Subject: Take-out robot for our 100 to 300 t moulding presses

We sell auxiliary equipment from a catalogue to small moulding shops and training centres. They want a take-out robot with two arms, one for the moulded part and one for the runner. We expect to sell 300 a year.

It stands on the fixed platen, on our adapter: six M16 holes, three at 200 mm pitch along the platen in two rows 80 mm apart, centred on the press. From that level both tools must reach 600 mm down into the open mould, and rise to 90 mm above it. They must set things down 1,400 mm to the side of the press's centreline. Mould thicknesses vary, so each arm needs 450 mm of adjustment along the press.

The part arm carries 5 kg including the suction frame, which has four M6 at 44 x 54 mm. It pulls the part off the moving half with up to 50 N, and lays it down flat. The runner weighs up to 1 kg. We need 2 m/s vertically and 1.4 m/s sideways.

Roofs are low: 1,800 mm above the adapter at most, and 3,200 mm overall length. Our lifting gear and adapter are rated for a robot of 235 kg.

Customers have 220 V single phase, 3,000 W at most, and air at 0.5 MPa. The press connects by EUROMAP 12. The robot works three shifts in warm, oily air. Setters change moulds daily and want arm positions recalled, not reset with spanners. An emergency stop or power cut must not let an arm drop.

We have machining, sheet metal, welding and coating in house, and regular suppliers for castings, mouldings, profiles, heat treatment, electronics, drives and pneumatics.

# The design

**What the mould and the roof ask for**

With the tool turned to the mould, its centre lies 6 mm above the wrist pivot. With the tool down, its face lies 64 mm under the pivot. Reaching 600 mm down and rising to 90 mm therefore needs 760 mm of vertical travel. I take 850. Sideways, the arms must cover the press's centreline and 1,400 mm beyond it. I take 1,700 mm, from 55 mm past the centreline to 1,645 mm outside.

The worst case for the structure is the carriage at its outer end with both arms forward. Carriage, arms and loads come to about 98 kg, and I estimate 550 Nm of twist on the traverse beam.

**Straight axes above the press**

A jointed arm would need about 1.5 m of reach (1,400 sideways, 600 down), and its elbow would sweep over the press. It also couldn't move part and runner independently. Straight axes keep each movement separate and easy to teach.

Air cylinders on the long axes lose because their stops are reset by hand at each mould change. Five servos with absolute encoders recall positions and never search for home. Air does the two-position jobs, turning the tool and closing the runner jaws, and makes the vacuum.

**A beam that resists twist**

The traverse beam is a 150 x 150 x 5 mm S235 tube. The pedestal's gusset carries it out to the last pad at x = 1,150, so 505 mm is left to the carriage's outermost position. Twist there is 550 Nm x 505 / (80 GPa x 15.2 million mm⁴) = 0.23 mrad, or 0.2 mm at an arm 950 mm forward. The same walls as an open channel would be several hundred times softer. Rail seats are welded on and milled afterwards in one set-up, because welding bends the beam.

The pedestal is welded from 5754 aluminium. In steel it would weigh 60 kg; this way it weighs 21 kg, but is a third as stiff. If its gusset gave no help at all past the column's last pad, at x = 200, the beam alone would twist by 550 Nm x 1,455 / (80 GPa x 15.2 million mm⁴) = 0.66 mrad. With the 0.15 mrad that I estimate for the column, that is 0.8 mm at the same arm. The 98 kg would make the beam sag by 960 x 1,455³ / (3 x 206,000 x 10 million) = 0.5 mm. The gusset can only make both smaller.

The 3.5 mm weld round the foot sees about 6 MPa as carriage and arms travel, and I estimate 25 MPa when the carriage hits its buffers, against a yield of 80 MPa. Whether it lasts through three shifts is to be tested. In air 20 degrees warmer the pedestal grows 0.3 mm more than the beam between the outermost pads. I estimate that this lifts the beam's outer end by 1 mm, where parts are only laid down. Hardened washers go under the six M16 heads, which would otherwise sink into the foot; the model doesn't have them yet.

**Two crosswise beams with the arms between them**

A single crosswise beam with the arms hung on its side would be twisted by them. Two channels, 45 x 100 mm, carry rails 245 mm apart, and the arms hang between. Each channel opens inward and hides the belt of one slide. Both slides share the rails; each travels 500 mm, but the slides can't come closer than 174 mm.

**Telescopic arms**

A single tube with 850 mm of travel must still be in its guides when down, so its top would rise to about 1,610 mm. Chain bracket and chain bend add about 190 mm and use up the whole 1,800. I choose two stages. A belt drives the middle stage through 425 mm, and an endless belt on that stage moves the arm twice as far. The arm tops out at 1,320 mm and the chain at about 1,595. The price is an extra set of guides, and more mass.

Stages and runner arm share one 50 x 30 mm extrusion in 6063-T6. The product arm is 50 x 50 because it strips the part. With 50 N at the wrist, 980 mm below its lower guide block, it bends 50 x 980³ / (3 x 69,000 x 384,000) = 0.6 mm; the shallower profile would bend 2.3 mm.

**Drive forces**

All motors run at 3,000 rpm through 5:1 reducers, with 95% efficiency assumed.

- Traverse: 750 W, 2.39 Nm, 32 teeth of 5 mm. This gives 1.6 m/s and 446 N. For 98 kg that is 4.5 m/s², so 1.4 m/s is reached in 0.22 m.
- Crosswise: 400 W, 24 teeth, 1.2 m/s and 316 N for about 32 kg.
- Product lift: 750 W, 594 N at the stage. Taking 8 kg for the stage and 15 kg for the loaded arm, holding needs (8 + 2 x 15) x 9.8 = 372 N. Reaching 2 m/s within half the stroke needs about 530 N.
- Runner lift: 400 W, 316 N at the stage. With 8 kg each for the stage and the loaded arm, holding needs (8 + 2 x 8) x 9.8 = 235 N. The same run-up to 2 m/s needs about 330 N, briefly above the rated force but far below the 948 N peak.

The product lift's 4 Nm brake holds 1,047 N at the stage, 2.8 times the load; the runner lift's 2 Nm brake holds 524 N, 2.2 times. Pulley torque is limited so that the belt teeth see no more than 1,080 N on 24 teeth and 1,300 N on 32.

**Turning the part, gripping the runner**

A 40 mm cylinder turns the tool through 90 degrees. Its crank stands at 45 degrees at both ends, so the lever there is 35 mm. On the weaker rod side at 0.49 MPa it gives 517 N x 35 mm = 18 Nm. A 5 kg load centred 114 mm from the pivot, lifted at 12 m/s², almost twice what the lift's rated force gives, asks 12.4 Nm. Two screws set the end positions and the cylinder's cushions do the braking.

A 25 mm cylinder pulls a slotted wedge that closes two C45 jaws. Each jaw has a V that centres the sprue.

**Making 300 a year**

That is too few to pay for casting tools on the large pieces, so pedestal and beam are cut and welded. Profiles do pay: the 50 x 30 section alone runs to about 845 m a year. One crosswise section serves left and right, turned end for end. Most plates on the carriage and arms are milled from 6061; covers are folded or rolled from DC01. Guides, reducers, motors, chains, cylinders and switchgear are bought.

**Cables, stops and the press**

The cabinet hangs on the beam's inner end. Cables run along a tray behind the beam and through drag chains to the hood, the slides and the arms. Tubes and a sensor lead go down inside each arm.

The relay board speaks EUROMAP 12. A stop tells the controller to brake, and 0.5 s later the motors lose power and the lift brakes close. At the traverse ends, two urethane buffers take about 125 J (98 kg at 1.6 m/s); together they absorb 160 J at 16 mm of crush. If a doubling belt breaks, buffers between two catch bars meet the arm 3 mm past its stroke, while it is still on its guide.

**Assembly and service**

Pedestal and beam are dowelled and bolted together, then rails, carriage, stops and belt go on. Each crosswise beam is bolted down while empty, because its belt covers the screws. The arm units are built on the bench and run on from the tip, runner first. The tip plate closes the frame and its jack screws tension the crosswise belts. The hood lifts off, while its left cheek stays behind with the cables.

**Check against the brief**

- Reach 600 mm down: met. Tool centre 674 mm, runner jaws 725 mm.
- Rise to 90 mm: met. Tool face 106 mm (100 mm while turning), jaws 125 mm.
- 1,400 mm to the side: met, 1,645 mm.
- 450 mm along the press: met, 500 mm for each arm, with the other moved clear.
- 5 kg and 1 kg: met by the drives as calculated; endurance to be tested, and so is the jaws' 75 N bite on an oily sprue.
- 50 N strip: to be tested. The arm bends 0.6 mm, but I estimate another 2 to 3 mm from the shallower stage when it is lowered, and play comes on top.
- Laying the part flat: met, 90 degrees.
- 2 and 1.4 m/s: met on paper, 2.4 and 1.6 m/s.
- Height 1,800 mm: met, about 1,595 mm.
- Length 3,200 mm: met, about 2,920 mm with the chain loop at full travel.
- 235 kg: to be tested by weighing. With pedestal and beam trays in steel the pieces would add up to about 270 kg. In aluminium those 65 kg become 65 x 2.7 / 7.85 = 22 kg, and the pieces about 227 kg. I allow 5 kg for cables and tubes, which leaves 3 kg for the two rail clamps and all else that is still to be added. Until a robot has been weighed, adapter and lifting gear need a higher rating, to which the buyer must still agree. Above 235 kg, the beam must be lightened.
- 3,000 W: to be tested. Motor ratings total 2,700 W and the 24 V supply 151 W, which leaves 5% for losses. The axes seldom all work at once, but the controller must rule it out.
- Adapter holes, suction frame and air: met, with six 17.5 mm holes at 200 x 80 mm, four M6 at 44 x 54 mm, and forces reckoned at 0.49 MPa.
- EUROMAP 12: socket and relay board are there; the interlocks are to be tested.
- Recalled positions: met for the five servo axes; the wrist's ends are set by screws. Missed for the runner jaws, which a set screw holds at the angle that suits the runner; a hand lever must replace it.
- No dropped arm at a stop or power cut: met by the brakes while the belts hold; missed if a lift belt or a doubling belt breaks.
- Three shifts in oily air: to be tested. Fans blow unfiltered air into the cabinet, so filters must be added. The lubricator serves only the traverse guides; greasing of the rest has to be worked out.

Two weak spots remain. The brakes act through the lift belts, so a broken lift belt lets its stage fall to the buffer. For the product arm that is 372 N x 0.43 m = 160 J, twice what the buffer absorbs at 16 mm of crush, so a larger one is needed. A broken doubling belt lets its arm fall to the catch bars, by up to 425 mm; whether their buffers stop it is still to be calculated. Each arm therefore needs a spring-applied clamp that grips its rail on the stage whenever the motor brakes close. As the doubling belt ties arm, stage and slide together, the closed clamp holds if either belt breaks; it must bear well over the 372 N and 235 N above, and its size and room have to be worked out. It has to sit on the arm, because a clamp on the slide wouldn't hold an arm whose doubling belt breaks. Between the arm's guide blocks 74 mm of the rail is free, but the piece that ties the arm to the doubling belt stands 3.5 mm beside the rail there. A belt that breaks while the arm is driven still drops it, so nobody may stand under an arm that has power. That stays open until a sensor for broken belts also closes the clamps. And only the encoders keep the two slides apart, with one buffer between them; a switch that stops both before they touch is to be added.

I haven't yet put the rail clamps into the model that follows, and I won't release it without them.

design.py (build123d, millimetres) builds the pieces and their assembly, and ends with product, the parts list, where each made piece names the folder of its shop programs. Its other words: bodies: what moves as one, the first standing still; joins: how the copies of a body hold; joints: a tree, each at 0 in the pose drawn; loops: pins that close a linkage; couples: gears, screws, belts and cables; cables: drawn only; order: each copy with the way it comes from, and how far; show: about six seconds of the product at work; stands: false if it is held, hung or bolted down; mounted: what a wall, door or bench holds; slings: cloth or cord fast to two bodies; edge: stands at a table's edge; carries: the load of its use; yearly: how many are made in a year; spec: the ratings, loads, sizes and flows of such a product; drives: what moves each axis; tools: tool points with their payload. Part 1 of 5:

FILE: design.py
"""Twin-arm, five-servo take-out robot for an injection moulding press.

X runs along the traverse beam, -Y along the crosswise frame toward the mould, Z up.
Both arms are telescopic: a belt-driven stage carries a doubling belt, so each arm travels twice the stage's stroke.
"""
import math
from contextlib import contextmanager
from itertools import product as every

from build123d import *


RIGHT, LEFT, BACK, FRONT, UP, DOWN = (1, 0, 0), (-1, 0, 0), (0, 1, 0), (0, -1, 0), (0, 0, 1), (0, 0, -1)


def pair(pitch, centre=0):
    return centre - pitch / 2, centre + pitch / 2


def row(count, pitch, centre=0):
    return tuple(centre + (k - (count - 1) / 2) * pitch for k in range(count))


def grid(*axes):
    """Every point with these coordinates; each is one number or several."""
    return list(every(*(a if isinstance(a, (tuple, list)) else (a,) for a in axes)))


def shifted(points, by):
    return [tuple(Vector(p) + Vector(by)) for p in points]


def at_height(points, z):
    return [(p[0], p[1], z) for p in points]


# ---------------------------------------------------------------- sizes: standard parts
PITCH = {3: 0.5, 4: 0.7, 5: 0.8, 6: 1, 8: 1.25, 10: 1.5, 12: 1.75}
CLEARANCE = {3: 3.4, 4: 4.5, 5: 5.5, 6: 6.6, 8: 9, 10: 11, 12: 13.5, 16: 17.5}
COUNTERBORE = {4: 8.5, 5: 9.5, 6: 11, 8: 14.5}
CAP_HEAD = {3: (5.5, 2.5), 4: (7, 3), 5: (8.5, 4), 6: (10, 5), 8: (13, 6), 10: (16, 8), 12: (18, 10)}  # ISO 4762: head, key
BUTTON_HEAD = {3: (5.7, 2), 4: (7.6, 2.5), 5: (9.5, 3), 8: (14, 5)}  # ISO 7380: head, key
BUTTON_FLANGE = {8: (17.8, 1.5)}  # ISO 7380-2: diameter, thickness
HEXAGON = {5: (8, 4.7, 3.5), 6: (10, 5.2, 4), 8: (13, 6.8, 5.3)}  # ISO 4032 and ISO 4017: flats, nut, head
BEARING_BORE, BEARING_D, BEARING_W, BEARING_SPLIT = 12, 28, 8, 17.1  # 6001-2RS
WIDE_BEARING_BORE, WIDE_BEARING_D, WIDE_BEARING_W, WIDE_BEARING_SPLIT = 15, 32, 9, 20.5  # 6002-2RS in the traverse idlers
PRESS, SLIP = -0.02, 0.03  # reamed holes, from the size of their dowel or bearing
LEAD_IN, SHOULDER_H = 0.5, 2  # chamfer of seats and forks; the datum edge that a rail is pushed against
BEARING_SEAT = BEARING_D + PRESS  # N7
CLINCH = {4: (5.4, 7.9), 5: (6.4, 8.7)}  # self-clinching nuts: hole, body
STUD_L, STUD_FLANGE, LOCK_WASHER_T = 12, 1, 0.6  # ISO 13918, DIN 6798
RAIL_W, RAIL_PITCH = 20, 60
RAIL = {20: (17.5, 5, 8.5), 15: (15, 4, 5.3)}  # width: height, screw, depth of its counterbore
GUIDE_H, BLOCK_L, BLOCK_W, BLOCK_ALONG, BLOCK_ACROSS, BLOCK_THREAD, BLOCK_SINK = 30, 77.5, 44, 36, 32, 6, 8  # HGH20CA
ARM_GUIDE_H, ARM_BLOCK_ALONG, ARM_BLOCK_ACROSS, ARM_BLOCK_FLANGE = 24, 30, 38, 8  # HGW15CC
SERVO = {60: (50, 70, 14, 76), 80: (70, 90, 19, 85)}  # flange: spigot, bolt circle, shaft, length of its reducer
MOTORS = {"Traverse": (80, 125), "Crosswise": (60, 110), "Product lift": (80, 160), "Runner lift": (60, 145)}  # flange, length
MOTOR_TORQUE, MOTOR_RPM, EFFICIENCY = {60: 1.27, 80: 2.39}, 3000, 0.95
REDUCER_W, REDUCER_SPIGOT, REDUCER_BOLTS, REDUCER_SINK, RATIO = 60, 50, 70 / math.sqrt(2), 7, 5
SHAFT_D, SHAFT_SHOULDER, SHAFT_END, KEY_W, KEYWAY_TOP = 16, 9, 37, 5, 10.3  # key DIN 6885
BELT_PITCH, BELT_BACK, TOOTH = 5, 1.7, (3, 2.2)  # HTD 5M; belts are drawn as their backs, with teeth only in their end clamps
PULLEY = {24: (37, 28), 32: (49.8, 34)}  # teeth: outside diameter, length
BELT_PULL = {24: 1080, 32: 1300}  # newtons that the teeth in mesh bear; the amplifiers' torque limits are set to it
IDLER_D, IDLER_RIM, IDLER_FLANGE, IDLER_W, WIDE_IDLER_W, AXLE_COLLAR, AXLE_PLAY = 60, 64, 2, 30, 35, 1, 0.2  # a steel-corded 5M belt bends backward round 60 at the least
AXLE_SHOULDER = 1.75  # of the collar over the journal; it bears on the inner ring only
PULLEY_RIM, INNER_FLANGE_T = 42, 1.5
BELT_W, WIDE_BELT_W, HUB_SCREW = 25, 30, (13, 5, 13)
BELT_R = PULLEY[24][0] / 2 + BELT_BACK  # over the back of an endless belt
IDLER_R, BELT_SQUEEZE = IDLER_D / 2 + BELT_BACK, 0.1  # the tension presses an idler this far into the back of an open belt
BELT_OFFSET = AXLE_COLLAR + IDLER_W / 2  # middle of a belt from the plate that carries its idler
CLAMP_W, CLAMP_L, CLAMP_T, CLAMP_ACROSS, CLAMP_ALONG = 40, 35, 6, 32, 20
WASHER_D, WASHER_T = 24, 3
BUFFER_D, BUFFER_L, BUFFER_STUD = 30, 40, 10  # urethane of 90 Shore A: 45 J at 12 mm of crush, 80 J at 16
SWITCH_L, SWITCH_NUT, SWITCH_GAP, SWITCH_PITCH, OVERRUN = 45, 4, 2, 1, 2  # a limit switch trips OVERRUN past the end of a range
FLAG_L, FLAG_T, FLAG_SCREWS = 40, 2, grid(pair(28), 16, 0)  # from the sensor's track
CHAIN_WALL, CHAIN_END, CHAIN_SCREWS, CHAIN_BOSS = 1.5, 40, pair(20, 20), 3

# ---------------------------------------------------------------- sizes: pedestal and traverse beam
FOOT_L, FOOT_W, FOOT_T = 564, 190, 19.5
FOOT_HOLES = grid(row(3, 200), pair(80), FOOT_T)  # M16 into the platen's adapter
COLUMN_L, COLUMN_W, WALL_T = 532, 144, 5
KNEE_Z, TIP_X, TIP_Z, TOP_Z, TOP_T, SOLE_R = 173, 1180, 306, 404, 14, 10
SOLE_LINE = [(COLUMN_L / 2, FOOT_T), (COLUMN_L / 2, KNEE_Z), (TIP_X, TIP_Z), (TIP_X, TOP_Z)]
SLEEVES, SLEEVE_D, SLEEVE_BORE = list(zip(row(3, 268, 835), row(3, 36, 322))), 70, 64
CABLE_EYE, CABLE_EYE_D = (207, 237), 60
REGULATOR_AT, REGULATOR_SCREWS, REGULATOR_PORT = (-180, COLUMN_W / 2, 300), grid(pair(60), 14, 3), (36, 0, 25)
DUMP_VALVE_AT, DUMP_VALVE = (-90, *REGULATOR_AT[1:]), (36, 60, 55)
PAD_X, PAD_L, PAD_W, PAD_T, PAD_SCREWS, PAD_DOWEL = (-200, 200, 470, 1150), 100, 130, 6, pair(44), -35
PAD_TIP_SCREWS = grid(42, row(4, 37), 0)  # the row of heads under the tip of the pedestal
DOWEL_X = PAD_X[0] + PAD_DOWEL  # the beam is squared to the press about this dowel
TUBE, TUBE_WALL, TUBE_R, TUBE_X, END_T = 150, 5, 10, (-398, 1970), 12
TUBE_Z = TOP_Z + TOP_T + PAD_T + TUBE / 2
SEAT_W, SEAT_T, RAIL_Y, TRAVERSE_RAIL_L, TRAVERSE_RAIL_X = 25, 8, pair(104), 2280, 826
SEAT_Z = TUBE_Z + TUBE / 2 + SEAT_T
STOP_X, STOP_T, STOP_W, STOP_H, STOP_PAD_L, STOP_WALL, STOP_FOOT = (-375, TUBE_X[1]), 45, 78, 58, 105, 22, 21
STOP_SCREWS, STOP_FOOT_SCREWS, STOP_BUFFERS = grid(STOP_T - STOP_WALL / 2, pair(58), STOP_FOOT + 20), grid(9, pair(58), STOP_FOOT), grid(STOP_T, pair(BUFFER_D + 1), 42)
GRIP_L, GRIP_W, GRIP_T, GRIP_SCREWS, TAKE_UP = 45, 50, 14, grid(pair(25), pair(39), 0), 8
GRIP_X = (STOP_X[0] + STOP_T + GRIP_L / 2 + 1, STOP_X[1] - STOP_T - TAKE_UP - GRIP_L / 2 - 1)
SKIN, BEAM_CAP_L, CAP_SCREW_IN, BEAM_CAP_SCREWS, CAP_PLAY = 1.2, 88, 6, pair(90), 0.8  # a cap is screwed to the top edge of its plate and has its play below
TRAY_X, TRAY_Y, TRAY_Z, TRAY_W, TRAY_H, TRAY_T = (-380, 805), 152, 402, 72, 30, 1.5
HANGER_X, HANGER_W, HANGER_T, HANGER_SCREWS = (-330, 650, 960, 1915), 30, 5, (48, 78)
TRAVERSE_RANGE, OUTSIDE_PRESS = (-300, 1400), 600  # the arms pass the middle of the foot by 55
CAM_W, CAM_T, CAM_EAR, CAMS = 10, 6, 10, {"Limit cam": (120, pair(90)), "Zone cam": (920, row(4, 290))}  # length, screws

# ---------------------------------------------------------------- sizes: carriage, from the beam's centre line at its plate's underside
CARRIAGE_X, CARRIAGE_Z = 255, SEAT_Z + GUIDE_H
FRAME_W, PLATE_T, DECK_Y = 290, 15, (-76, 253)
CARRIAGE_BLOCKS = grid((-85, 113), RAIL_Y, 0)
DRIVE_X, DRIVE_Z, TONGUE_W, BRACKET_Y = 8, 153, 132, AXLE_COLLAR + WIDE_IDLER_W / 2  # traverse drive
WIDE_IDLER_X = pair(PULLEY[32][0] + 2 * IDLER_R)
WIDE_IDLER_Z = GRIP_T + IDLER_R - BELT_SQUEEZE - GUIDE_H
BRACKET_SCREWS = grid(pair(149) + pair(171), 7, 0)
CARRIAGE_SWITCH_X, CARRIAGE_SWITCH_Y, CARRIAGE_SWITCH_Z = -92, {"limit": -22, "zone": 22}, CAM_T + SWITCH_GAP - GUIDE_H - SEAT_T
CAM_EDGES = [("Limit cam", "limit", TRAVERSE_RANGE[0] - OVERRUN, -1), ("Limit cam", "limit", TRAVERSE_RANGE[1] + OVERRUN, 1), ("Zone cam", "zone", OUTSIDE_PRESS, 1)]  # switch, where it trips, which way
CAM_PLACES = [(cam, Pos(CARRIAGE_X + CARRIAGE_SWITCH_X + edge + way * CAMS[cam][0] / 2, CARRIAGE_SWITCH_Y[switch], TUBE / 2) * Rot(0, 0, 180 * (switch == "zone"))) for cam, switch, edge, way in CAM_EDGES]
OIL_HOLES = grid(DRIVE_X, (-40, 52), PLATE_T)
TOW_SCREWS, TOW_T, TOW_X = grid(126, pair(30, TRAY_Y), PLATE_T), 12, FRAME_W / 2 + 2
HOOD_Y, HOOD_H, HOOD_R, HOOD_SCREWS = (-66, 255), 338, 130, (-52, 52, 230)
LUG = 24
HOOD_LUGS = [(0, HOOD_Y[0] + SKIN + LUG / 2, 290), (0, 95, HOOD_H - SKIN - LUG / 2), (0, HOOD_Y[1] - SKIN - LUG / 2, 170)]
LAMP_AT, LOOM_HOLE, LOOP_HOLE, GROMMET_D = (130, 269), (150, 165), (30, 270), 60
PANEL_Y, PANEL_T, PANEL_SCREWS = -56, 2, grid((-30, 50), -40, 0)
PANEL_UNITS = {"Valve manifold": (-42, 226, 90, 36, 45), "Vacuum ejector": (25, 260, 16, 70, 45), "Lubricator": (63, 258, 48, 95, 55)}  # x, z, width, height, depth
JUNCTION_BOARD, JUNCTION_BOARD_AT = (96, 60), (-40, 289)
JUNCTION_PLUGS = {"trunk": (0, 22), "product": (-18, 0), "runner": (7, 0), "zone": (32, 0), "limit": (32, -22), "valves": (14, -22), "vacuum": (-4, -22), "lubricator": (-18, -22), "lamp": (-30, -22)}
BOARD_T, BOARD_MARGIN, STANDOFF_L = 1.6, 5, 10

# ---------------------------------------------------------------- sizes: crosswise frame
CROSS_W, CROSS_H, CROSS_WEB, CROSS_FLANGE, CROSS_TIP = 45, 100, 6, 12, -1020
CROSS_X = (FRAME_W - CROSS_W) / 2
CROSS_INSIDE = FRAME_W / 2 - CROSS_W
CROSS_ROOT, CROSS_MOTOR_Y = {-1: DECK_Y[1], 1: 120}, {-1: 215, 1: 74}  # left, right
MOUNT_SINK = 6  # the heads of a drive's screws lie under the hood's cheek
CROSS_BOLT_Y, CROSS_DOWEL_Y, CROSS_BOLT_X = (-52, -16, 20, 106), 74, CROSS_X - CROSS_WEB / 2
CROSS_RAIL_L, CROSS_RAIL_Y, RAIL_STOPPER_L = 940, -540, 30
FLANGE_PITCH, MOUNT_T, MOTOR_PLATE_T, MOUNT_SCREWS, TENSIONER_Y, TENSIONER_L = CROSS_H - CROSS_FLANGE, 10, PLATE_T - REDUCER_SINK, 32, -975, 66
CROSS_STOP_L, CROSS_STOP_THREAD, ROOT_STOP, TIP_STOP_X = 52, 15, (-78, DECK_Y[0], PLATE_T / 2), -73  # both meet the edge of an upright
TIP_SCREWS, NOSE_L, NOSE_SCREWS = grid(pair(20), 0, pair(86)), 70, row(3, 80)
CROSS_TRAY_X, CROSS_TRAY_T, CROSS_TRAY_SCREWS = -240, 2, (-1000, -960, -540, -110)
CROSS_RANGE = (-330, 170)

# ---------------------------------------------------------------- sizes: arm units, from the stage's axis at the slide plate's underside
ARM_X, ARM_Y, SLIDE_Z = 245, {"product": -552, "runner": -378}, CARRIAGE_Z + PLATE_T + CROSS_H + GUIDE_H
SLIDE_X, SLIDE_Y, THROAT_Y = (-153, 154), (-69, 78), 33
FRAME_MIDDLE = CARRIAGE_X - ARM_X
SLIDE_BLOCKS = grid(FRAME_MIDDLE - CROSS_X, (-30, 50), 0) + [(FRAME_MIDDLE + CROSS_X, -19, 0)]  # two beside the upright take the pitching of the arm
DOG_X, DOG_LEG, DOG_SCREWS = CROSS_INSIDE + BELT_OFFSET, -23.5, pair(18)
DOG_H = GUIDE_H + CROSS_H / 2 - BELT_R
SLIDE_SWITCH, STAGE_SWITCH_X, ARM_SWITCH = (-145, 10), 16, (-45, 27)  # crosswise limit, lift limits, arm up
SLIDE_BUFFER = (ROOT_STOP[0] + FRAME_MIDDLE, SLIDE_Y[1], PLATE_T / 2)
CROSS_FLAG_Y = [y + end + SLIDE_SWITCH[1] + way * (OVERRUN + FLAG_L / 2) for y, end, way in zip(ARM_Y.values(), CROSS_RANGE, (-1, 1))]  # each slide reaches only its own
PROFILE_W, PROFILE_D, PROFILE_SIDE, PROFILE_FACE = 50, 30, 10, 6
ARM_D = {"product": 50, "runner": PROFILE_D}  # the product arm is deep in the direction in which it strips the part; the cover hides its back
STAGE_Z, STAGE_L, STAGE_END_T, STAGE_STROKE = -257, 925, 12, 425
STAGE_TOP = STAGE_Z + STAGE_L
LIFT_RAIL_L, STAGE_RAIL_Z, ARM_RAIL_Z, STAGE_BLOCK_Z = 700, 103, 233, (-160, -38)
STAGE_FLAG_Z = pair(STAGE_STROKE + 2 * OVERRUN + FLAG_L, (PLATE_T + STAGE_STROKE) / 2)
LIFT_RUN_OUT, LIFT_BUFFER = 3, (-8, -8)  # the gap to either buffer, and its place from the upright's face
UPRIGHT_X, UPRIGHT_T, UPRIGHT_Z = -PROFILE_W / 2 - GUIDE_H, 20, (STAGE_Z + LIFT_RUN_OUT + BUFFER_L, STAGE_TOP - STAGE_STROKE - LIFT_RUN_OUT - BUFFER_L)
UPRIGHT_BACK, UPRIGHT_FRONT, LIFT_HEAD_SINK = UPRIGHT_X - UPRIGHT_T, -54, 3
UPRIGHT_SCREWS, UPRIGHT_DOWEL, UPRIGHT_DOWEL_IN = grid(0, pair(39), PLATE_T / 2), (-44, PLATE_T / 2), 10
BRACE_Y, BRACE_W, BRACE_H, BRACE_SIDE, BRACE_FOOT = SLIDE_BLOCKS[0][1], 43, 108, (35, 92), (-12, -34)
LIFT_Y, LIFT_Z, LIFT_BELT_X, LIFT_BELT_Y = 68, 98, UPRIGHT_X + BELT_OFFSET, 26
LIFT_IDLERS = grid(0, LIFT_BELT_Y + IDLER_R - BELT_SQUEEZE, pair(PULLEY[24][0] + 2 * IDLER_R, LIFT_Z))
ANCHOR_T, ANCHOR_EAR, ANCHOR_FORK, ANCHOR_FORK_W, LIFT_TAKE_UP = 17, 12, 7, CLAMP_W + 1, 5
ANCHOR_SCREWS, ANCHOR_Y = pair(ANCHOR_FORK_W + ANCHOR_EAR), LIFT_BELT_Y + BELT_BACK - ANCHOR_FORK + ANCHOR_EAR / 2
DOUBLER_Z, DOUBLER_X, DOUBLER_SCREWS, DOUBLER_NOSE = (-232, 643), PROFILE_W / 2 + MOUNT_T + BELT_OFFSET, (32, 54), 20
KEEPER_X = DOUBLER_X + 6
GUARD_X, GUARD_W, GUARD_H, GUARD_SCREWS, FIXED_DOG_Z, FIXED_DOG_T = 85, 113, 237, row(3, 42), -128, 15
ARM_BACK = -PROFILE_D / 2 - ARM_GUIDE_H
ARM_AXIS = {arm: ARM_BACK - depth / 2 for arm, depth in ARM_D.items()}
ARM_TOP, ARM_L, ARM_BLOCK_Z, ARM_DOG_Z = 563, {"product": 890, "runner": 965}, (-35, -170), -103  # the last two from the arm's top
ARM_DOG_X, ARM_PORT_Z, ARM_PORT_D = 20, -855, 17.5
CATCH_W, CATCH_T, CATCH_H, CATCH_SCREWS, ARM_CATCH_Z = 54, 22, 40, pair(40), -225
CATCH_BUFFER_D, CATCH_BUFFER_L, CATCH_BUFFERS = 20, 30, grid(pair(36), -ARM_GUIDE_H / 2, CATCH_H / 2)
STAGE_CATCH_Z = ARM_TOP + ARM_CATCH_Z - STAGE_STROKE - LIFT_RUN_OUT - CATCH_BUFFER_L - CATCH_H
CREST_SCREWS, CREST_SIDE_SCREW = grid(pair(40), 0, -10), [(PROFILE_W / 2, 3, -10)]
COVER_X, COVER_Y, COVER_T = (28, 76), (-43, 18), 1
COVER_SCREWS = (((52, COVER_Y[0]), BACK), ((COVER_X[1], -12), LEFT))
LOUVRES, LOUVRE_PITCH, LOUVRE_L, LOUVRE_W, LOUVRE_ANGLE = 32, 28, 38, 7, 38
BRACKET_T, POST_SCREWS, POST_FOOT_SCREW, POST_CHAIN_Z, CREST_CHAIN_Z = 3, grid(0, (-37, -18), PLATE_T / 2), [(26, -38, PLATE_T)], 175, 60
SHELF_Z, SHELF_T, SHELF_SCREWS = 162, 4, grid(0, (-34, -19), 140)
BOX_AT, BOX_SIZE, BOX_SCREWS = (-43, -12), (76, 64, 42), pair(40)
ARM_CHAIN_Y, CROSS_CHAIN_X, CROSS_CHAIN_END = -50, -191.5, -44
RUNNER_CHAIN_X, RUNNER_CHAIN_END = -205.5, 24
TRAVERSE_CHAIN_START, CROSS_CHAIN_START, RUNNER_CHAIN_START = 1000, -650, -430  # the fixed ends, along their trays
TOW_PLATE_SCREWS = grid(SLIDE_X[0] + 8, pair(26, RUNNER_CHAIN_END + CHAIN_END / 2), PLATE_T)

# ---------------------------------------------------------------- sizes: wrist and gripper, from the middle of the arm's lower end
HEAD_W, HEAD_Y, HEAD_H, CHEEK_FRONT, CHEEK_T, CHEEK_SCREWS = 54, (-26, 56), 30, -17, 10, grid(0, 46, (-21, -50, -80))
TRUNNION_Z, PIN_D, EYE_W, FLIP_BORE, FLIP_ROD_D, FLIP_STROKE, FLIP_SPARE = -19, 10, 20, 40, 16, 70, 2.5  # the wrist meets its stops FLIP_SPARE before the piston ends its stroke
THROW = FLIP_STROKE / 2  # the crank lies at 45 degrees at either end of the cylinder's stroke
PIVOT_Z, TOOL_FACE, TOOL_PLATE, TOOL_Y = -260, 64, (60, 70, 10), -6
TOOL_SCREWS, TOOL_HOLES = grid(pair(28), (-8, 12), 0), grid(pair(44), pair(54, TOOL_Y), 0)
FORK_W, HEAD_FORK, FLIP_FORK, FLIP_FRONT, FLIP_BACK, FLIP_TOP, PIVOT_SCREW_X = EYE_W + 0.4, 40, 24, -THROW - 12, 22, 14, 17.5
ROD_EYE_L, ROD_THREAD, ROD_PITCH = 36, 16, 1.25  # rod end M12 x 1.25 to ISO 4395
FLIP_PORTS, FLIP_PORT_AT, PISTON_Z, PISTON_L = (-48, -163), (26, 7), -148, 14
REED_Z, REED_Y = (PISTON_Z + FLIP_STROKE, PISTON_Z), -25
STOP_BAR_Z, STOP_BAR_T, FLIP_STOP_L = 49, 12, (50, 40)  # from the pivot
STOP_BAR_SCREWS, FLIP_STOPS = grid(0, pair(20), STOP_BAR_Z + STOP_BAR_T / 2), [(0, 16, FLIP_TOP), (0, -16, -FLIP_FRONT - FLIP_FORK)]  # tool down, tool to the mould
AIR, AIR_MOST = 0.49, 0.8  # MPa
MANIFOLD, MANIFOLD_AT, MANIFOLD_PORTS, MANIFOLD_SCREWS = (22, 25, 105), (-3, -112), row(4, 20), grid(0, -8, pair(90))
FITTING_L = 26
GRIPPER_X, GRIPPER_PLATE_T, HOLDER_T, POST_D, NECK_L, POST_GROOVE_D, POST_GROOVE_W = 6, 10, 23, 16, 33, 13, 4.2
JAW_V = (14, 3)  # width and depth: it centres a sprue of 6 to 14
GRIPPER_W, GRIPPER_D, JAW_CYLINDER_L, YOKE_L, YOKE_SCREWS = 40, 36, 70, 54, grid(0, pair(24), 0)
JAW_T, JAW_PLAY, JAW_PIN_D, JAW_PIN_X, JAW_PIN_Z, JAW_NOSE, JAW_NOSE_D, JAW_L, JAW_OPEN = 10, 0.4, 5, 14, -46, (-4, 18), 6, 48, 12
JAW_PORTS, JAW_ROD_OUT, JAW_THREAD, WEDGE_ANGLE = (-15, -50), 13, 8, 26
NOSE_OPEN = Vector(JAW_NOSE).rotate(Axis.Z, JAW_OPEN)
JAW_STROKE = (JAW_NOSE[0] - NOSE_OPEN.X) / math.tan(math.radians(WEDGE_ANGLE)) + JAW_NOSE[1] - NOSE_OPEN.Y  # the jaws meet before the piston ends its 10 mm

# ---------------------------------------------------------------- sizes: cabinet, from the middle of its lower right edge
CABINET_X, CABINET_Z, CABINET_W, CABINET_D, CABINET_H = TUBE_X[0] - END_T, 242, 435, 380, 473
SHELL_T, CABINET_WALL_T, DOOR_Z, CABINET_BOLTS = 1.5, 3, (44, 425), pair(100)
SHELL_X = (-CABINET_W + SHELL_T, -CABINET_WALL_T)
LOCK_AT, HINGE_AT, HINGE_Z = (-392, 222), (0, -CABINET_D / 2 - 4), (100, 370)
LID_W, LID_H, LID_POSTS, RESISTOR_AT, RESISTOR_SCREWS = 395, 45 + SKIN, grid((-340, -55), 0, 0), (-200, 60), pair(120)
ROOF_HOLE, SEAL_T, STIFFENER_T = (-85, 60), 3.5, 6
EARTH_AT, BOND_AT, DOOR_STUD, BEAM_EARTH = (-130, 55), (-230, 185), (-45, 330), (40, TUBE / 2, 232)  # three earth studs and the beam's earth screw
FAN, FAN_AT, FAN_SCREWS = 92, ((-15, 131), (80, 131)), pair(82.5)
ROUND_SOCKETS, GLANDS, FUSE_AT = ((-125, 131), (-125, 87), (65, 36)), ((-125, 43), (-163, 20)), (-125, 171)
WALL_UNITS, WALL_UNIT_SCREWS, WALL_UNIT_THREAD, WALL_UNIT_REAR = {"Main switch": (-166, 105), "Auxiliary socket": (10, 40)}, pair(36), 10.5, 30
PRESS_SOCKET_AT, PRESS_SOCKET_REAR = (-190, -20, 0), 14  # in the floor
PRESS_SOCKET, PRESS_CUT_OUT, PRESS_SOCKET_SCREWS = (102, 56), (74, 48), grid(pair(92), pair(42), 0)  # EUROMAP 12: bulkhead housing of size Han 32 A
LOOM_AT = (140, 214)
BACK_PANEL_Y, DIN_AT, DIN_L, DIN_SCREWS = 171, (-265, 115), 300, pair(284)
CABINET_UNITS = {"Amplifier 750 W": ((-385, -320), 322, 55, 160, 150), "Amplifier 400 W": ((-258, -203, -148), 322, 45, 160, 150), "Motion controller": ((-75,), 322, 60, 160, 120)}
DIN_UNITS = {"Mains filter": ((-388,), 50, 85), "Circuit breaker": ((-343,), 36, 70), "Contactor": ((-301, -254), 45, 85), "Safety relay": ((-207,), 45, 110), "Power supply": ((-148,), 63, 115)}  # x, width, depth
RELAY_BOARD, RELAY_BOARD_AT = (76, 150), (-76, 122)
RELAY_PLUGS = {"controller": (-31, 4), "safety": (-31, -34), "signals": (31, 44), "press": (31, -10), "conveyor": (31, -52)}
EAR = 7  # from the body of a panel unit to its screws
VALVE_PANEL_NUTS = [p for x, z, _, height, _ in PANEL_UNITS.values() for p in grid(x, PANEL_Y - PANEL_T, pair(height + 2 * EAR, z))]
BACK_PANEL_NUTS = [p for xs, z, _, height, _ in CABINET_UNITS.values() for p in grid(xs, PANEL_T, pair(height + 2 * EAR, z))] + grid([DIN_AT[0] + x for x in DIN_SCREWS], PANEL_T, DIN_AT[1])


# ---------------------------------------------------------------- features that many pieces share
def level(z):
    return Plane.XY.offset(z)


def across(x):
    """Sketch plane with y and z as its axes; it extrudes toward +x."""
    return Plane.YZ.offset(x)


def facing(y):
    """Sketch plane with x and z as its axes; it extrudes toward -y."""
    return Plane.XZ.offset(-y)


def outline(*corners):
    """A face through corners (u, v) or (u, v, radius)."""
    points, ends, edges = [Vector(c[0], c[1]) for c in corners], [], []
    for k, corner in enumerate(corners):
        here = points[k]
        a, b = (points[k - 1] - here).normalized(), (points[(k + 1) % len(points)] - here).normalized()
        radius, half = corner[2] if len(corner) > 2 else 0, math.radians(a.get_angle(b)) / 2
        ends.append((here + a * radius / math.tan(half), here + b * radius / math.tan(half)))
        if radius:
            edges.append(Edge.make_three_point_arc(ends[k][0], here + (a + b).normalized() * radius * (1 / math.sin(half) - 1), ends[k][1]))
    edges += [Edge.make_line(ends[k - 1][1], ends[k][0]) for k in range(len(ends)) if (ends[k - 1][1] - ends[k][0]).length > 1e-6]
    face = Face(Wire(edges))
    return face if face.normal_at().Z > 0 else -face


def folded(line, thickness, radius):
    """Corners of a bent sheet's section: the metal lies to the left of the line, and radius is the inner one."""
    points = [Vector(p) for p in line]
    ways = [(b - a).normalized() for a, b in zip(points, points[1:])]
    near, far = [], []
    for point, before, after in zip(points, ways[:1] + ways, ways + ways[-1:]):
        turn = before.cross(after).Z
        other = point + Vector(UP).cross(before + after) * thickness / (1 + before.dot(after))
        radii = (0, 0) if abs(turn) < 1e-9 else (radius + thickness, radius) if turn > 0 else (radius, radius + thickness)
        near.append((point.X, point.Y, radii[0]))
        far.append((other.X, other.Y, radii[1]))
    return near + far[::-1]


def oblong(u, v, radius=0):
    return [(u[0], v[0], radius), (u[1], v[0], radius), (u[1], v[1], radius), (u[0], v[1], radius)]


def prism(plane, corners, amount, mode=Mode.ADD):
    extrude(plane * outline(*corners), amount, dir=plane.z_dir, mode=mode)


def block(x, y, z, mode=Mode.ADD):
    with Locations((sum(x) / 2, sum(y) / 2, sum(z) / 2)):
        Box(abs(x[1] - x[0]), abs(y[1] - y[0]), abs(z[1] - z[0]), mode=mode)


def bosses(points, way, d, length, mode=Mode.ADD):
    with Locations(*(Plane(p, z_dir=way) for p in points)):
        Cylinder(d / 2, length, align=(Align.CENTER, Align.CENTER, Align.MIN), mode=mode)


def holes(points, way, d, depth):
    bosses(points, way, d, depth, Mode.SUBTRACT)


def tapped(points, way, size, depth, pitch=None):
    """Blind threads; the core hole goes three pitches deeper."""
    pitch = pitch or PITCH[size]
    holes(points, way, size, depth)
    holes(points, way, round(size - pitch, 1), depth + 3 * pitch)


def seat(point, way, d, depth):
    """A fitted bore with its lead-in."""
    holes([point], way, d, depth)
    with Locations(Plane(point, z_dir=way)):
        Cone(d / 2 + LEAD_IN, d / 2, LEAD_IN, align=(Align.CENTER, Align.CENTER, Align.MIN), mode=Mode.SUBTRACT)


def dowel_hole(point, way, d, depth):
    """Blind, so that the dowel stops on the drill's cone."""
    holes([point], way, d, depth)
    with Locations(Plane(point, z_dir=way).offset(depth)):
        Cone(d / 2, 0, 0.3 * d, align=(Align.CENTER, Align.CENTER, Align.MIN), mode=Mode.SUBTRACT)


def fork(front, depth, z, width=FORK_W):
    """A slot in the middle of a front face, with a lead-in on both flanks."""
    half = [(width / 2 + LEAD_IN, front), (width / 2, front + LEAD_IN), (width / 2, front + depth)]
    prism(level(z[0]), half + [(-x, y) for x, y in half[::-1]], z[1] - z[0], Mode.SUBTRACT)


def counterbored(points, way, size, depth, sink=None):
    holes(points, way, CLEARANCE[size], depth)
    holes(points, way, COUNTERBORE[size], sink or size)


def turned(*profile, mode=Mode.ADD):
    """Revolves (radius, z) corners about Z."""
    revolve(Plane.XZ * outline(*profile), Axis.Z, mode=mode)


def rail_holes(length, centre=0):
    return row((length - 20) // RAIL_PITCH + 1, RAIL_PITCH, centre)


def block_holes(centres, along_x, z):
    sizes = (BLOCK_ALONG, BLOCK_ACROSS) if along_x else (BLOCK_ACROSS, BLOCK_ALONG)
    return [p for x, y, _ in centres for p in grid(pair(sizes[0], x), pair(sizes[1], y), z)]


def profile_screws(depth, z):
    """In the end of a stage or an arm."""
    return grid(pair(PROFILE_W - PROFILE_SIDE), pair(depth - 14), z)


def board_holes(size, at=(0, 0)):
    return grid(pair(size[0] - 2 * BOARD_MARGIN, at[0]), pair(size[1] - 2 * BOARD_MARGIN, at[1]))


# ---------------------------------------------------------------- pedestal
def make_foot():
    with BuildPart() as foot:
        with BuildSketch():
            RectangleRounded(FOOT_L, FOOT_W, 8)
            with Locations(*grid(pair(200), 0)):
                RectangleRounded(140, 100, 20, mode=Mode.SUBTRACT)  # lightening windows
        extrude(amount=FOOT_T)
        holes(FOOT_HOLES, DOWN, CLEARANCE[16], FOOT_T)
    return foot.part


def pedestal_side():
    foot, knee, tip, top = SOLE_LINE
    prism(facing(WALL_T / 2), [(-COLUMN_L / 2, FOOT_T), foot, (*knee, SOLE_R), (*tip, SOLE_R + WALL_T), top, (-COLUMN_L / 2, TOP_Z)], WALL_T)
    holes([(x, -WALL_T / 2, z) for x, z in SLEEVES], BACK, SLEEVE_BORE, WALL_T)


def make_pedestal_front():
    with BuildPart() as side:
        pedestal_side()
        holes([(CABLE_EYE[0], -WALL_T / 2, CABLE_EYE[1])], BACK, CABLE_EYE_D, WALL_T)
    return side.part


def make_pedestal_back():
    with BuildPart() as side:
        pedestal_side()
        prism(facing(WALL_T / 2), oblong(pair(420), (55, 170), 40), WALL_T, Mode.SUBTRACT)  # hand hole for the foot bolts
        holes([(REGULATOR_AT[0] + x, WALL_T / 2, REGULATOR_AT[2] + z) for x, z, _ in REGULATOR_SCREWS], FRONT, 5, WALL_T)
        holes(grid(DUMP_VALVE_AT[0], WALL_T / 2, pair(DUMP_VALVE[1] + 2 * EAR, DUMP_VALVE_AT[2])), FRONT, 4, WALL_T)
    return side.part


def make_column_wall():
    with BuildPart() as wall:
        with BuildSketch():
            Rectangle(WALL_T, COLUMN_W - 2 * WALL_T)
        extrude(amount=TOP_Z - FOOT_T)
    return wall.part


def make_gusset_sole():
    with BuildPart() as sole:
        with BuildSketch(Plane.XZ):
            add(outline(*folded(SOLE_LINE, WALL_T, SOLE_R)))
        extrude(amount=COLUMN_W / 2 - WALL_T, both=True)
    return sole.part


def make_gusset_sleeve():
    with BuildPart() as sleeve:
        with BuildSketch(Plane.XZ):
            Circle(SLEEVE_D / 2)
            Circle(SLEEVE_BORE / 2, mode=Mode.SUBTRACT)
        extrude(amount=COLUMN_W / 2 - WALL_T, both=True)
    return sleeve.part


def make_pedestal_top():
    with BuildPart() as top:
        prism(level(0), oblong((-COLUMN_L / 2 - 2, PAD_X[-1] + PAD_L / 2 + 2), pair(COLUMN_W + 4), 4), TOP_T)
        for near, far in zip(PAD_X, PAD_X[1:]):
            prism(level(0), oblong((near + 60, far - 60), pair(100), 25), TOP_T, Mode.SUBTRACT)  # lightening windows
        holes(grid(PAD_X, PAD_SCREWS, TOP_T), DOWN, 12, TOP_T)
        holes(shifted(PAD_TIP_SCREWS, (PAD_X[-1], 0, 0)), UP, CLEARANCE[6], TOP_T)
        holes(grid(DOWEL_X, 0, TOP_T), DOWN, 10 + PRESS, TOP_T)
    return top.part


# ---------------------------------------------------------------- traverse beam
def make_traverse_tube():
    with BuildPart() as tube:
        with BuildSketch(across(TUBE_X[0])):
            RectangleRounded(TUBE, TUBE, TUBE_R)
            RectangleRounded(TUBE - 2 * TUBE_WALL, TUBE - 2 * TUBE_WALL, TUBE_R - TUBE_WALL, mode=Mode.SUBTRACT)
        extrude(amount=TUBE_X[1] - TUBE_X[0])
        holes(grid(PAD_X, PAD_SCREWS, -TUBE / 2), UP, CLEARANCE[12], TUBE_WALL)
        holes(shifted(PAD_TIP_SCREWS, (PAD_X[-1], 0, -TUBE / 2)), UP, CLEARANCE[10], TUBE_WALL)  # room for the tips of the pedestal's screws
        holes(grid(PAD_X, PAD_SCREWS, TUBE / 2), DOWN, 22, TUBE_WALL)  # way in for the M12 screws and their driver
        holes(grid(HANGER_X, TUBE / 2, [TRAY_Z + z - TUBE_Z for z in HANGER_SCREWS]) + shifted([BEAM_EARTH], (CABINET_X, 0, CABINET_Z - TUBE_Z)), FRONT, 5, TUBE_WALL)
        holes([(end + way * x, y, TUBE / 2) for end, way in zip(STOP_X, (1, -1)) for x, y, _ in STOP_SCREWS + STOP_FOOT_SCREWS], DOWN, CLEARANCE[10], TUBE_WALL)  # room for the tips of the stops' screws
        holes([(place * Pos(x, CAM_EAR)).position for cam, place in CAM_PLACES for x in CAMS[cam][1]], DOWN, 4, TUBE_WALL)
    return tube.part


def make_beam_pad():
    with BuildPart() as pad:
        with BuildSketch():
            RectangleRounded(PAD_L, PAD_W, 4)
        extrude(amount=PAD_T)
        holes(grid(0, PAD_SCREWS, 0), UP, CLEARANCE[12], PAD_T)
        holes([(PAD_DOWEL, 0, 0)], UP, 10 + SLIP, PAD_T)
        holes(PAD_TIP_SCREWS, UP, 6, PAD_T)
    return pad.part


def make_rail_seat():
    """Both seats and their datum shoulders are milled in one set-up on the welded beam."""
    with BuildPart() as bar:
        block(pair(TRAVERSE_RAIL_L), pair(SEAT_W), (-SEAT_T, SHOULDER_H))
        block(pair(TRAVERSE_RAIL_L), (-SEAT_W / 2, RAIL_W / 2), (0, SHOULDER_H), Mode.SUBTRACT)
        holes(grid(rail_holes(TRAVERSE_RAIL_L), 0, 0), DOWN, 5, SEAT_T)
    return bar.part


def make_beam_end():
    """Closes the tube. The cabinet bolts to one, and the cap slides over the other."""
    high = TUBE - 2 * SKIN
    with BuildPart() as end:
        with BuildSketch(across(0)):
            with Locations((0, CAP_PLAY / 2)):
                RectangleRounded(high - CAP_PLAY, high - CAP_PLAY, TUBE_R)
            Circle(45, mode=Mode.SUBTRACT)
        extrude(amount=END_T)
        holes(grid(0, CABINET_BOLTS, CABINET_BOLTS), RIGHT, 8, END_T)
        tapped(grid(CAP_SCREW_IN, BEAM_CAP_SCREWS, high / 2), DOWN, 4, 8)
    return end.part


def make_stop_pad():
    with BuildPart() as pad:
        prism(level(0), oblong((0, STOP_PAD_L), pair(STOP_W - 2), 3), -SEAT_T)
        holes(at_height(STOP_SCREWS + STOP_FOOT_SCREWS, 0), DOWN, 8, SEAT_T)
    return pad.part


def make_end_stop():
    with BuildPart() as stop:
        prism(across(0), [(-STOP_W / 2, 0), (STOP_W / 2, 0), (STOP_W / 2, STOP_H, 2), (-STOP_W / 2, STOP_H, 2)], STOP_T)
        block((0, STOP_T - STOP_WALL), pair(STOP_W), (STOP_FOOT, STOP_H), Mode.SUBTRACT)
        counterbored(at_height(STOP_SCREWS, STOP_H), DOWN, 8, STOP_H, STOP_H - STOP_SCREWS[0][2])
        holes(STOP_FOOT_SCREWS, DOWN, CLEARANCE[8], STOP_FOOT)
        holes([(0, 0, GRIP_T / 2)], RIGHT, CLEARANCE[8], STOP_T)  # jack screw of the belt
        tapped(STOP_BUFFERS, LEFT, 8, BUFFER_STUD + 2)
    return stop.part


def tooth_grooves(length, width):
    """Grooves along Y for the belt's teeth, sunk into a face at z = 0."""
    with BuildSketch(facing(width / 2)) as grooves:
        with Locations(*grid(row(length // BELT_PITCH, BELT_PITCH), 0)):
            SlotOverall(2 * TOOTH[1], TOOTH[0], rotation=90)
    extrude(grooves.sketch, width, mode=Mode.SUBTRACT)


def make_belt_grip():
    """Toothed shoe under an end of the traverse belt."""
    with BuildPart() as grip:
        with BuildSketch():
            RectangleRounded(GRIP_L + 2, GRIP_W, 1)
        extrude(amount=-GRIP_T)
        tooth_grooves(GRIP_L, GRIP_W)
        holes(GRIP_SCREWS, DOWN, 5, GRIP_T)
        holes(GRIP_SCREWS, DOWN, CLEARANCE[5], 3)
        tapped([(-GRIP_L / 2 - 1, 0, -GRIP_T / 2)], RIGHT, 8, 24)
    return grip.part


def make_grip_plate():
    with BuildPart() as plate:
        with BuildSketch():
            RectangleRounded(GRIP_L, GRIP_W + 4, 3)
        extrude(amount=CLAMP_T)
        holes(GRIP_SCREWS, UP, CLEARANCE[5], CLAMP_T)
    return plate.part


def cap_face(length, height):
    """Side view of a cap that points along +x."""
    return [(0, -height / 2), (length, -height / 2, height / 2), (length, height / 2, height / 2), (0, height / 2)]


def cap_wrap(length, height, width, screws):
    with BuildPart() as wrap:
        with BuildSketch(Plane.XZ):
            add(outline(*cap_face(length, height)))
            add(outline(*cap_face(length - SKIN, height - 2 * SKIN)), mode=Mode.SUBTRACT)
        extrude(amount=width / 2 - SKIN, both=True)
        holes(grid(CAP_SCREW_IN, screws, height / 2), DOWN, CLEARANCE[4], SKIN)
    return wrap.part


def cap_cheek(length, height):
    with BuildPart() as cheek:
        prism(facing(SKIN / 2), cap_face(length, height), SKIN)
    return cheek.part


def make_beam_cap():
    return cap_wrap(BEAM_CAP_L, TUBE, TUBE, BEAM_CAP_SCREWS)


def make_beam_cap_cheek():
    return cap_cheek(BEAM_CAP_L, TUBE)


def make_traverse_tray():
    """Two lengths carry the chain and the loom behind the beam."""
    near, far = pair(TRAY_W)
    with BuildPart() as tray:
        prism(across(0), folded([(near, TRAY_H), (near, 0), (far, 0), (far, TRAY_H)], TRAY_T, TRAY_T), TRAY_X[1] - TRAY_X[0] - 1)
        holes([(x - TRAY_X[1], 0, 0) for x, _, _ in TRAVERSE_CHAIN.fixings(0)], UP, CLEARANCE[5], TRAY_T)
    return tray.part


def make_tray_hanger():
    with BuildPart() as hanger:
        prism(across(-HANGER_W / 2), folded([(0, 90), (0, -HANGER_T), (TRAY_Y + TRAY_W / 2 - TUBE / 2, -HANGER_T)], HANGER_T, HANGER_T), HANGER_W)
        holes(grid(0, 0, HANGER_SCREWS), BACK, CLEARANCE[5], HANGER_T)
    return hanger.part


def make_switch_flag():
    with BuildPart() as flag:
        prism(level(0), oblong(pair(FLAG_L), (-5, FLAG_SCREWS[0][1] + 5), 2), FLAG_T)
        holes(FLAG_SCREWS, UP, CLEARANCE[3], FLAG_T)
    return flag.part


def switch_cam(length, ears):
    """High enough that its sensor doesn't see the steel beam under it; the screws stand beside the track."""
    with BuildPart() as cam:
        prism(level(0), oblong(pair(length), pair(CAM_W), 2), CAM_T)
        for x in ears:
            prism(level(0), oblong(pair(18, x), (0, CAM_EAR + 8), 4), CAM_T)
        holes(grid(ears, CAM_EAR, 0), UP, CLEARANCE[4], CAM_T)
    return cam.part


def make_limit_cam():
    return switch_cam(*CAMS["Limit cam"])


def make_zone_cam():
    return switch_cam(*CAMS["Zone cam"])


# ---------------------------------------------------------------- pulleys, idlers and clamps of all belts
def toothed_drum(teeth, length):
    with BuildSketch() as section:
        Circle(PULLEY[teeth][0] / 2)
        with PolarLocations(PULLEY[teeth][0] / 2, teeth):
            SlotOverall(2 * TOOTH[1], TOOTH[0], mode=Mode.SUBTRACT)
    extrude(section.sketch, length)


def timing_pulley(teeth):
    """Cut from HTD 5M pulley bar."""
    length, hub = PULLEY[teeth][1], SHAFT_END - SHAFT_SHOULDER
    with BuildPart() as pulley:
        toothed_drum(teeth, length)
        seat((0, 0, 0), UP, SHAFT_D, length)
        block((0, KEYWAY_TOP), pair(KEY_W), (0, length), Mode.SUBTRACT)
        if length > hub:
            holes([(0, 0, length)], DOWN, WASHER_D + 2, length - hub)
    return pulley.part


def make_drive_pulley():
    return timing_pulley(24)


def make_traverse_pulley():
    return timing_pulley(32)


def end_washer(d):
    with BuildPart() as washer:
        with BuildSketch():
            Circle(d / 2)
            Circle(CLEARANCE[5] / 2, mode=Mode.SUBTRACT)
        extrude(amount=WASHER_T)
    return washer.part


def make_shaft_washer():
    return end_washer(WASHER_D)


def make_outer_flange():
    return end_washer(PULLEY_RIM)


def make_inner_flange():
    """With the outer one it guides a crosswise belt; the shaft's end screw clamps both to the pulley."""
    with BuildPart() as flange:
        with BuildSketch():
            Circle(PULLEY_RIM / 2)
            Circle(SHAFT_D / 2 + 0.1, mode=Mode.SUBTRACT)
            Rectangle(KEYWAY_TOP + 0.2, KEY_W + 0.4, align=(Align.MIN, Align.CENTER), mode=Mode.SUBTRACT)
        extrude(amount=INNER_FLANGE_T)
    return flange.part


def flanged_idler(width, bearing_d, bearing_w):
    tread, rim, bore, land = IDLER_D / 2, IDLER_RIM / 2, (bearing_d + PRESS) / 2, bearing_d / 2 - 2
    half = [(land, bearing_w), (bore, bearing_w), (bore, LEAD_IN), (bore + LEAD_IN, 0), (rim, 0), (rim, IDLER_FLANGE), (tread, IDLER_FLANGE)]
    with BuildPart() as idler:
        turned(*half, *((r, width - z) for r, z in half[::-1]))
    return idler.part


def idler_axle(width, bearing_bore):
    bore, journal, collar, end = 4.2, bearing_bore / 2 - 0.005, bearing_bore / 2 + AXLE_SHOULDER, AXLE_COLLAR + width + AXLE_PLAY
    with BuildPart() as axle:
        turned((bore, 0), (collar, 0), (collar, AXLE_COLLAR), (journal, AXLE_COLLAR), (journal, end - 0.4), (journal - 0.4, end), (bore, end))
    return axle.part


def make_idler():
    return flanged_idler(IDLER_W, BEARING_D, BEARING_W)


def make_wide_idler():
    return flanged_idler(WIDE_IDLER_W, WIDE_BEARING_D, WIDE_BEARING_W)


def make_idler_axle():
    return idler_axle(IDLER_W, BEARING_BORE)


def make_wide_idler_axle():
    return idler_axle(WIDE_IDLER_W, WIDE_BEARING_BORE)


def make_clamp_plate():
    with BuildPart() as plate:
        with BuildSketch():
            Rectangle(CLAMP_L, CLAMP_W)
        extrude(amount=-CLAMP_T)
        tooth_grooves(CLAMP_L, CLAMP_W)
        holes(grid(pair(CLAMP_ALONG), pair(CLAMP_ACROSS), 0), DOWN, CLEARANCE[4], CLAMP_T)
    return plate.part


def reducer_seat(plane, thickness, sink=0):
    """Spigot bore and four screw holes of a 60 mm reducer, whose flange lies on the plane or sunk under it."""
    into = -plane.z_dir
    if sink:
        prism(plane, oblong(pair(REDUCER_W + 1), pair(REDUCER_W + 1), 6), -sink, Mode.SUBTRACT)
    seat(plane.origin + into * sink, into, REDUCER_SPIGOT, thickness - sink)
    holes([plane.from_local_coords(p) for p in grid(pair(REDUCER_BOLTS), pair(REDUCER_BOLTS), 0)], into, CLEARANCE[5], thickness)

# ---------------------------------------------------------------- carriage
def make_carriage_plate():
    near, idlers, pilot, far = -24, WIDE_IDLER_X[1] + IDLER_RIM / 2 + 1.4, TONGUE_W / 2 + 0.05, BRACKET_Y + PLATE_T + 0.05
    half = [(idlers, near, 3.5), (idlers, BRACKET_Y, 3.5), (pilot, BRACKET_Y, 1), (pilot, far + 4.5, 3.4), (pilot - 7, far + 4.5, 3.4), (pilot - 7, far, 1)]
    with BuildPart() as plate:
        prism(level(0), oblong(pair(FRAME_W), DECK_Y, 3), PLATE_T)
        prism(Plane((DRIVE_X, 0, 0)), half + [(-x, y, r) for x, y, r in half[::-1]], PLATE_T, Mode.SUBTRACT)  # window for belt and idlers; its rear locates the bracket's tongue
        counterbored(block_holes(CARRIAGE_BLOCKS, True, PLATE_T), DOWN, 5, PLATE_T, BLOCK_SINK)
        counterbored(shifted(BRACKET_SCREWS, (DRIVE_X, BRACKET_Y, 0)), UP, 5, PLATE_T)
        holes(grid(pair(2 * CROSS_BOLT_X), CROSS_BOLT_Y, PLATE_T), DOWN, 10, PLATE_T)
        holes(grid(pair(2 * CROSS_BOLT_X), CROSS_DOWEL_Y, PLATE_T), DOWN, 6 + PRESS, PLATE_T)
        holes(at_height(TOW_SCREWS + PANEL_SCREWS, PLATE_T), DOWN, 5, PLATE_T)
        holes(OIL_HOLES, DOWN, CLEARANCE[10], PLATE_T)
        holes(grid(CARRIAGE_SWITCH_X, list(CARRIAGE_SWITCH_Y.values()), PLATE_T), DOWN, 8, PLATE_T)  # M8 x 1
        tapped([ROOT_STOP], BACK, 8, CROSS_STOP_THREAD)
        for side in (-1, 1):
            tapped(grid(side * FRAME_W / 2, HOOD_SCREWS, PLATE_T / 2), (-side, 0, 0), 5, 10)
    return plate.part


def make_traverse_bracket():
    """Holds the traverse reducer, and its tongue holds the idlers down at the belt."""
    half = [(TONGUE_W / 2, 1, 4), (TONGUE_W / 2, PLATE_T - 7, 1), (TONGUE_W / 2 - 3.5, PLATE_T - 5, 3.3), (TONGUE_W / 2 - 3.5, PLATE_T, 3), (91, PLATE_T, 1), (91, 40, 10), (38, DRIVE_Z - 20, 20), (38, DRIVE_Z + 38, 8)]
    with BuildPart() as bracket:
        prism(facing(PLATE_T), half + [(-x, z, r) for x, z, r in half[::-1]], PLATE_T)
        reducer_seat(Plane((0, PLATE_T, DRIVE_Z), x_dir=RIGHT, z_dir=BACK), PLATE_T, REDUCER_SINK)
        holes(grid(WIDE_IDLER_X, 0, WIDE_IDLER_Z), BACK, 8, PLATE_T)
        tapped(at_height(BRACKET_SCREWS, PLATE_T), UP, 5, 12)
    return bracket.part


def make_tow_bar():
    with BuildPart() as bar:
        prism(level(0), oblong((112, TOW_X + CHAIN_END), pair(50), 3), TOW_T)
        counterbored(shifted(at_height(TOW_SCREWS, TOW_T), (0, -TRAY_Y, 0)), DOWN, 5, TOW_T)
        holes(grid([TOW_X + x for x in CHAIN_SCREWS], 0, 0), UP, CLEARANCE[5], TOW_T)
    return bar.part


def hood_face(inset=0):
    front, back, top = HOOD_Y[0] + inset, HOOD_Y[1] - inset, HOOD_H - inset
    return [(front, 0), (back, 0), (back, top, HOOD_R - inset), (front, top, 3 - inset)]


def make_hood():
    with BuildPart() as hood:
        with BuildSketch(Plane.YZ):
            add(outline(*hood_face()))
            add(outline(*hood_face(SKIN)), mode=Mode.SUBTRACT)
        extrude(amount=FRAME_W / 2, both=True)
        block(pair(FRAME_W), (HOOD_Y[0], 0), (0, PLATE_T + 0.5), Mode.SUBTRACT)
        for side in (-1, 1):
            block((side * (CROSS_INSIDE - 1), side * FRAME_W), (HOOD_Y[0], 0), (0, PLATE_T + CROSS_H + SHOULDER_H + 1), Mode.SUBTRACT)
    return hood.part


def hood_cheek():
    prism(across(0), hood_face(), SKIN)
    holes(grid(0, HOOD_SCREWS, PLATE_T / 2), RIGHT, CLEARANCE[5], SKIN)


def make_hood_right_cheek():
    with BuildPart() as cheek:
        hood_cheek()
        block((0, SKIN), pair(66, TRAY_Y), (0, 66), Mode.SUBTRACT)  # the loom comes in from the chain
        holes([(0, *LAMP_AT)], RIGHT, 20.5, SKIN)
    return cheek.part


def make_hood_left_cheek():
    """Stays on the carriage with its cables when the hood is lifted off."""
    with BuildPart() as cheek:
        hood_cheek()
        holes([(0, *LOOM_HOLE), (0, *LOOP_HOLE)], RIGHT, GROMMET_D, SKIN)
        holes(HOOD_LUGS, RIGHT, CLEARANCE[6], SKIN)
    return cheek.part


def make_hood_lug():
    with BuildPart() as lug:
        with BuildSketch(Plane.YZ):
            RectangleRounded(LUG, LUG, 2)
            Circle(CLINCH[5][0] / 2, mode=Mode.SUBTRACT)
        extrude(amount=PANEL_T)
    return lug.part


def make_valve_panel():
    """Stands inside the hood's front."""
    front = PANEL_Y - PANEL_T
    with BuildPart() as panel:
        prism(across(-92), folded([(front, 320), (front, PLATE_T), (-30, PLATE_T)], PANEL_T, PANEL_T), 184)
        holes(at_height(PANEL_SCREWS, PLATE_T), UP, CLEARANCE[5], PANEL_T)
        block(pair(36, DRIVE_X), (-49, 0), (0, 2 * PLATE_T), Mode.SUBTRACT)  # clear of the oil tubes
        holes(VALVE_PANEL_NUTS, BACK, CLINCH[4][0], PANEL_T)
        holes([(x, PANEL_Y, z) for x, z in board_holes(JUNCTION_BOARD, JUNCTION_BOARD_AT)], FRONT, 4.2, PANEL_T)
    return panel.part


def circuit_board(size):
    with BuildPart() as board:
        with BuildSketch():
            Rectangle(*size)
            with Locations(*board_holes(size)):
                Circle(1.6, mode=Mode.SUBTRACT)
        extrude(amount=BOARD_T)
    return board.part


def make_junction_board():
    return circuit_board(JUNCTION_BOARD)


def make_relay_board():
    return circuit_board(RELAY_BOARD)


# ---------------------------------------------------------------- crosswise frame
def crosswise_beam(side):
    """A channel that opens toward the arms and hides one belt."""
    out, web, flanges = side * CROSS_W / 2, side * (CROSS_W / 2 - CROSS_WEB), pair(FLANGE_PITCH, CROSS_H / 2)
    bolt_x, upper = side * (CROSS_BOLT_X - CROSS_X), CROSS_H - CROSS_FLANGE
    shoulder = [(-side * (RAIL_W / 2 + x), CROSS_H + z) for x, z in ((0, 0), (0, SHOULDER_H), (3, SHOULDER_H), (3, 0))]
    with BuildPart() as beam:
        with BuildSketch(facing(CROSS_ROOT[side])):
            add(outline((-out, 0, 0.5), (out, 0, 2), (out, CROSS_H, 2), *shoulder, (-out, CROSS_H, 0.5), (-out, upper, 0.5), (web, upper, 2), (web, CROSS_FLANGE, 2), (-out, CROSS_FLANGE, 0.5)))
        extrude(amount=CROSS_ROOT[side] - CROSS_TIP)
        holes(grid(0, rail_holes(CROSS_RAIL_L, CROSS_RAIL_Y), CROSS_H), DOWN, 5, CROSS_FLANGE)
        holes(grid(bolt_x, CROSS_BOLT_Y, 0), UP, CLEARANCE[10], CROSS_FLANGE)
        holes(grid(bolt_x, CROSS_BOLT_Y, CROSS_H + SHOULDER_H), DOWN, 17, CROSS_FLANGE + SHOULDER_H)  # way in for the M10 screws
        holes(grid(bolt_x, CROSS_DOWEL_Y, 0), UP, 6 + SLIP, CROSS_FLANGE)  # the rails are set parallel about this dowel
        counterbored(grid(out, pair(MOUNT_SCREWS, CROSS_MOTOR_Y[side]), flanges), (-side, 0, 0), 5, CROSS_W, MOUNT_SINK)  # the drive is screwed on from outside, under the hood
        tapped(grid(-out, pair(MOUNT_SCREWS, TENSIONER_Y), flanges), (side, 0, 0), 5, 11)
        tapped(shifted(TIP_SCREWS, (0, CROSS_TIP, CROSS_H / 2)), BACK, 5, 11)
        if side < 0:
            holes(grid(0, CROSS_TRAY_SCREWS, 0), UP, 5, CROSS_FLANGE)
            tapped([(SLIDE_SWITCH[0] - FRAME_MIDDLE + CROSS_X + beside, y + along, CROSS_H) for y in CROSS_FLAG_Y for along, beside, _ in FLAG_SCREWS], DOWN, 3, 7)
    return beam.part


def make_left_beam():
    return crosswise_beam(-1)


def make_right_beam():
    return crosswise_beam(1)


def make_motor_plate():
    with BuildPart() as plate:
        with BuildSketch():
            RectangleRounded(70, CROSS_H - 1, 3)
        extrude(amount=MOTOR_PLATE_T)
        reducer_seat(level(MOTOR_PLATE_T), MOTOR_PLATE_T)
        holes(grid(pair(MOUNT_SCREWS), pair(FLANGE_PITCH), 0), UP, 5, MOTOR_PLATE_T)
    return plate.part


def make_tensioner():
    """Carries the tip idler inside the channel; a jack screw draws it along its slots."""
    with BuildPart() as plate:
        with BuildSketch():
            RectangleRounded(TENSIONER_L, CROSS_H, 3)
            with Locations(*grid(pair(MOUNT_SCREWS), pair(FLANGE_PITCH))):
                SlotCenterToCenter(10, CLEARANCE[5], mode=Mode.SUBTRACT)
        extrude(amount=MOUNT_T)
        holes([(0, 0, 0)], UP, 8, MOUNT_T)
        tapped([(TENSIONER_L / 2, 0, MOUNT_T / 2)], LEFT, 5, 18)
    return plate.part


def make_crosswise_stop():
    """Stands on a stud and carries a buffer."""
    with BuildPart() as stop:
        bosses([(0, 0, 0)], UP, BUFFER_D, CROSS_STOP_L)
        chamfer(stop.edges().filter_by(GeomType.CIRCLE), LEAD_IN)
        tapped([(0, 0, 0)], UP, 8, CROSS_STOP_THREAD)
        tapped([(0, 0, CROSS_STOP_L)], DOWN, 8, CROSS_STOP_THREAD)
    return stop.part


def tip_screws(y):
    return [p for x in pair(2 * CROSS_X) for p in shifted(TIP_SCREWS, (x, y, 0))]
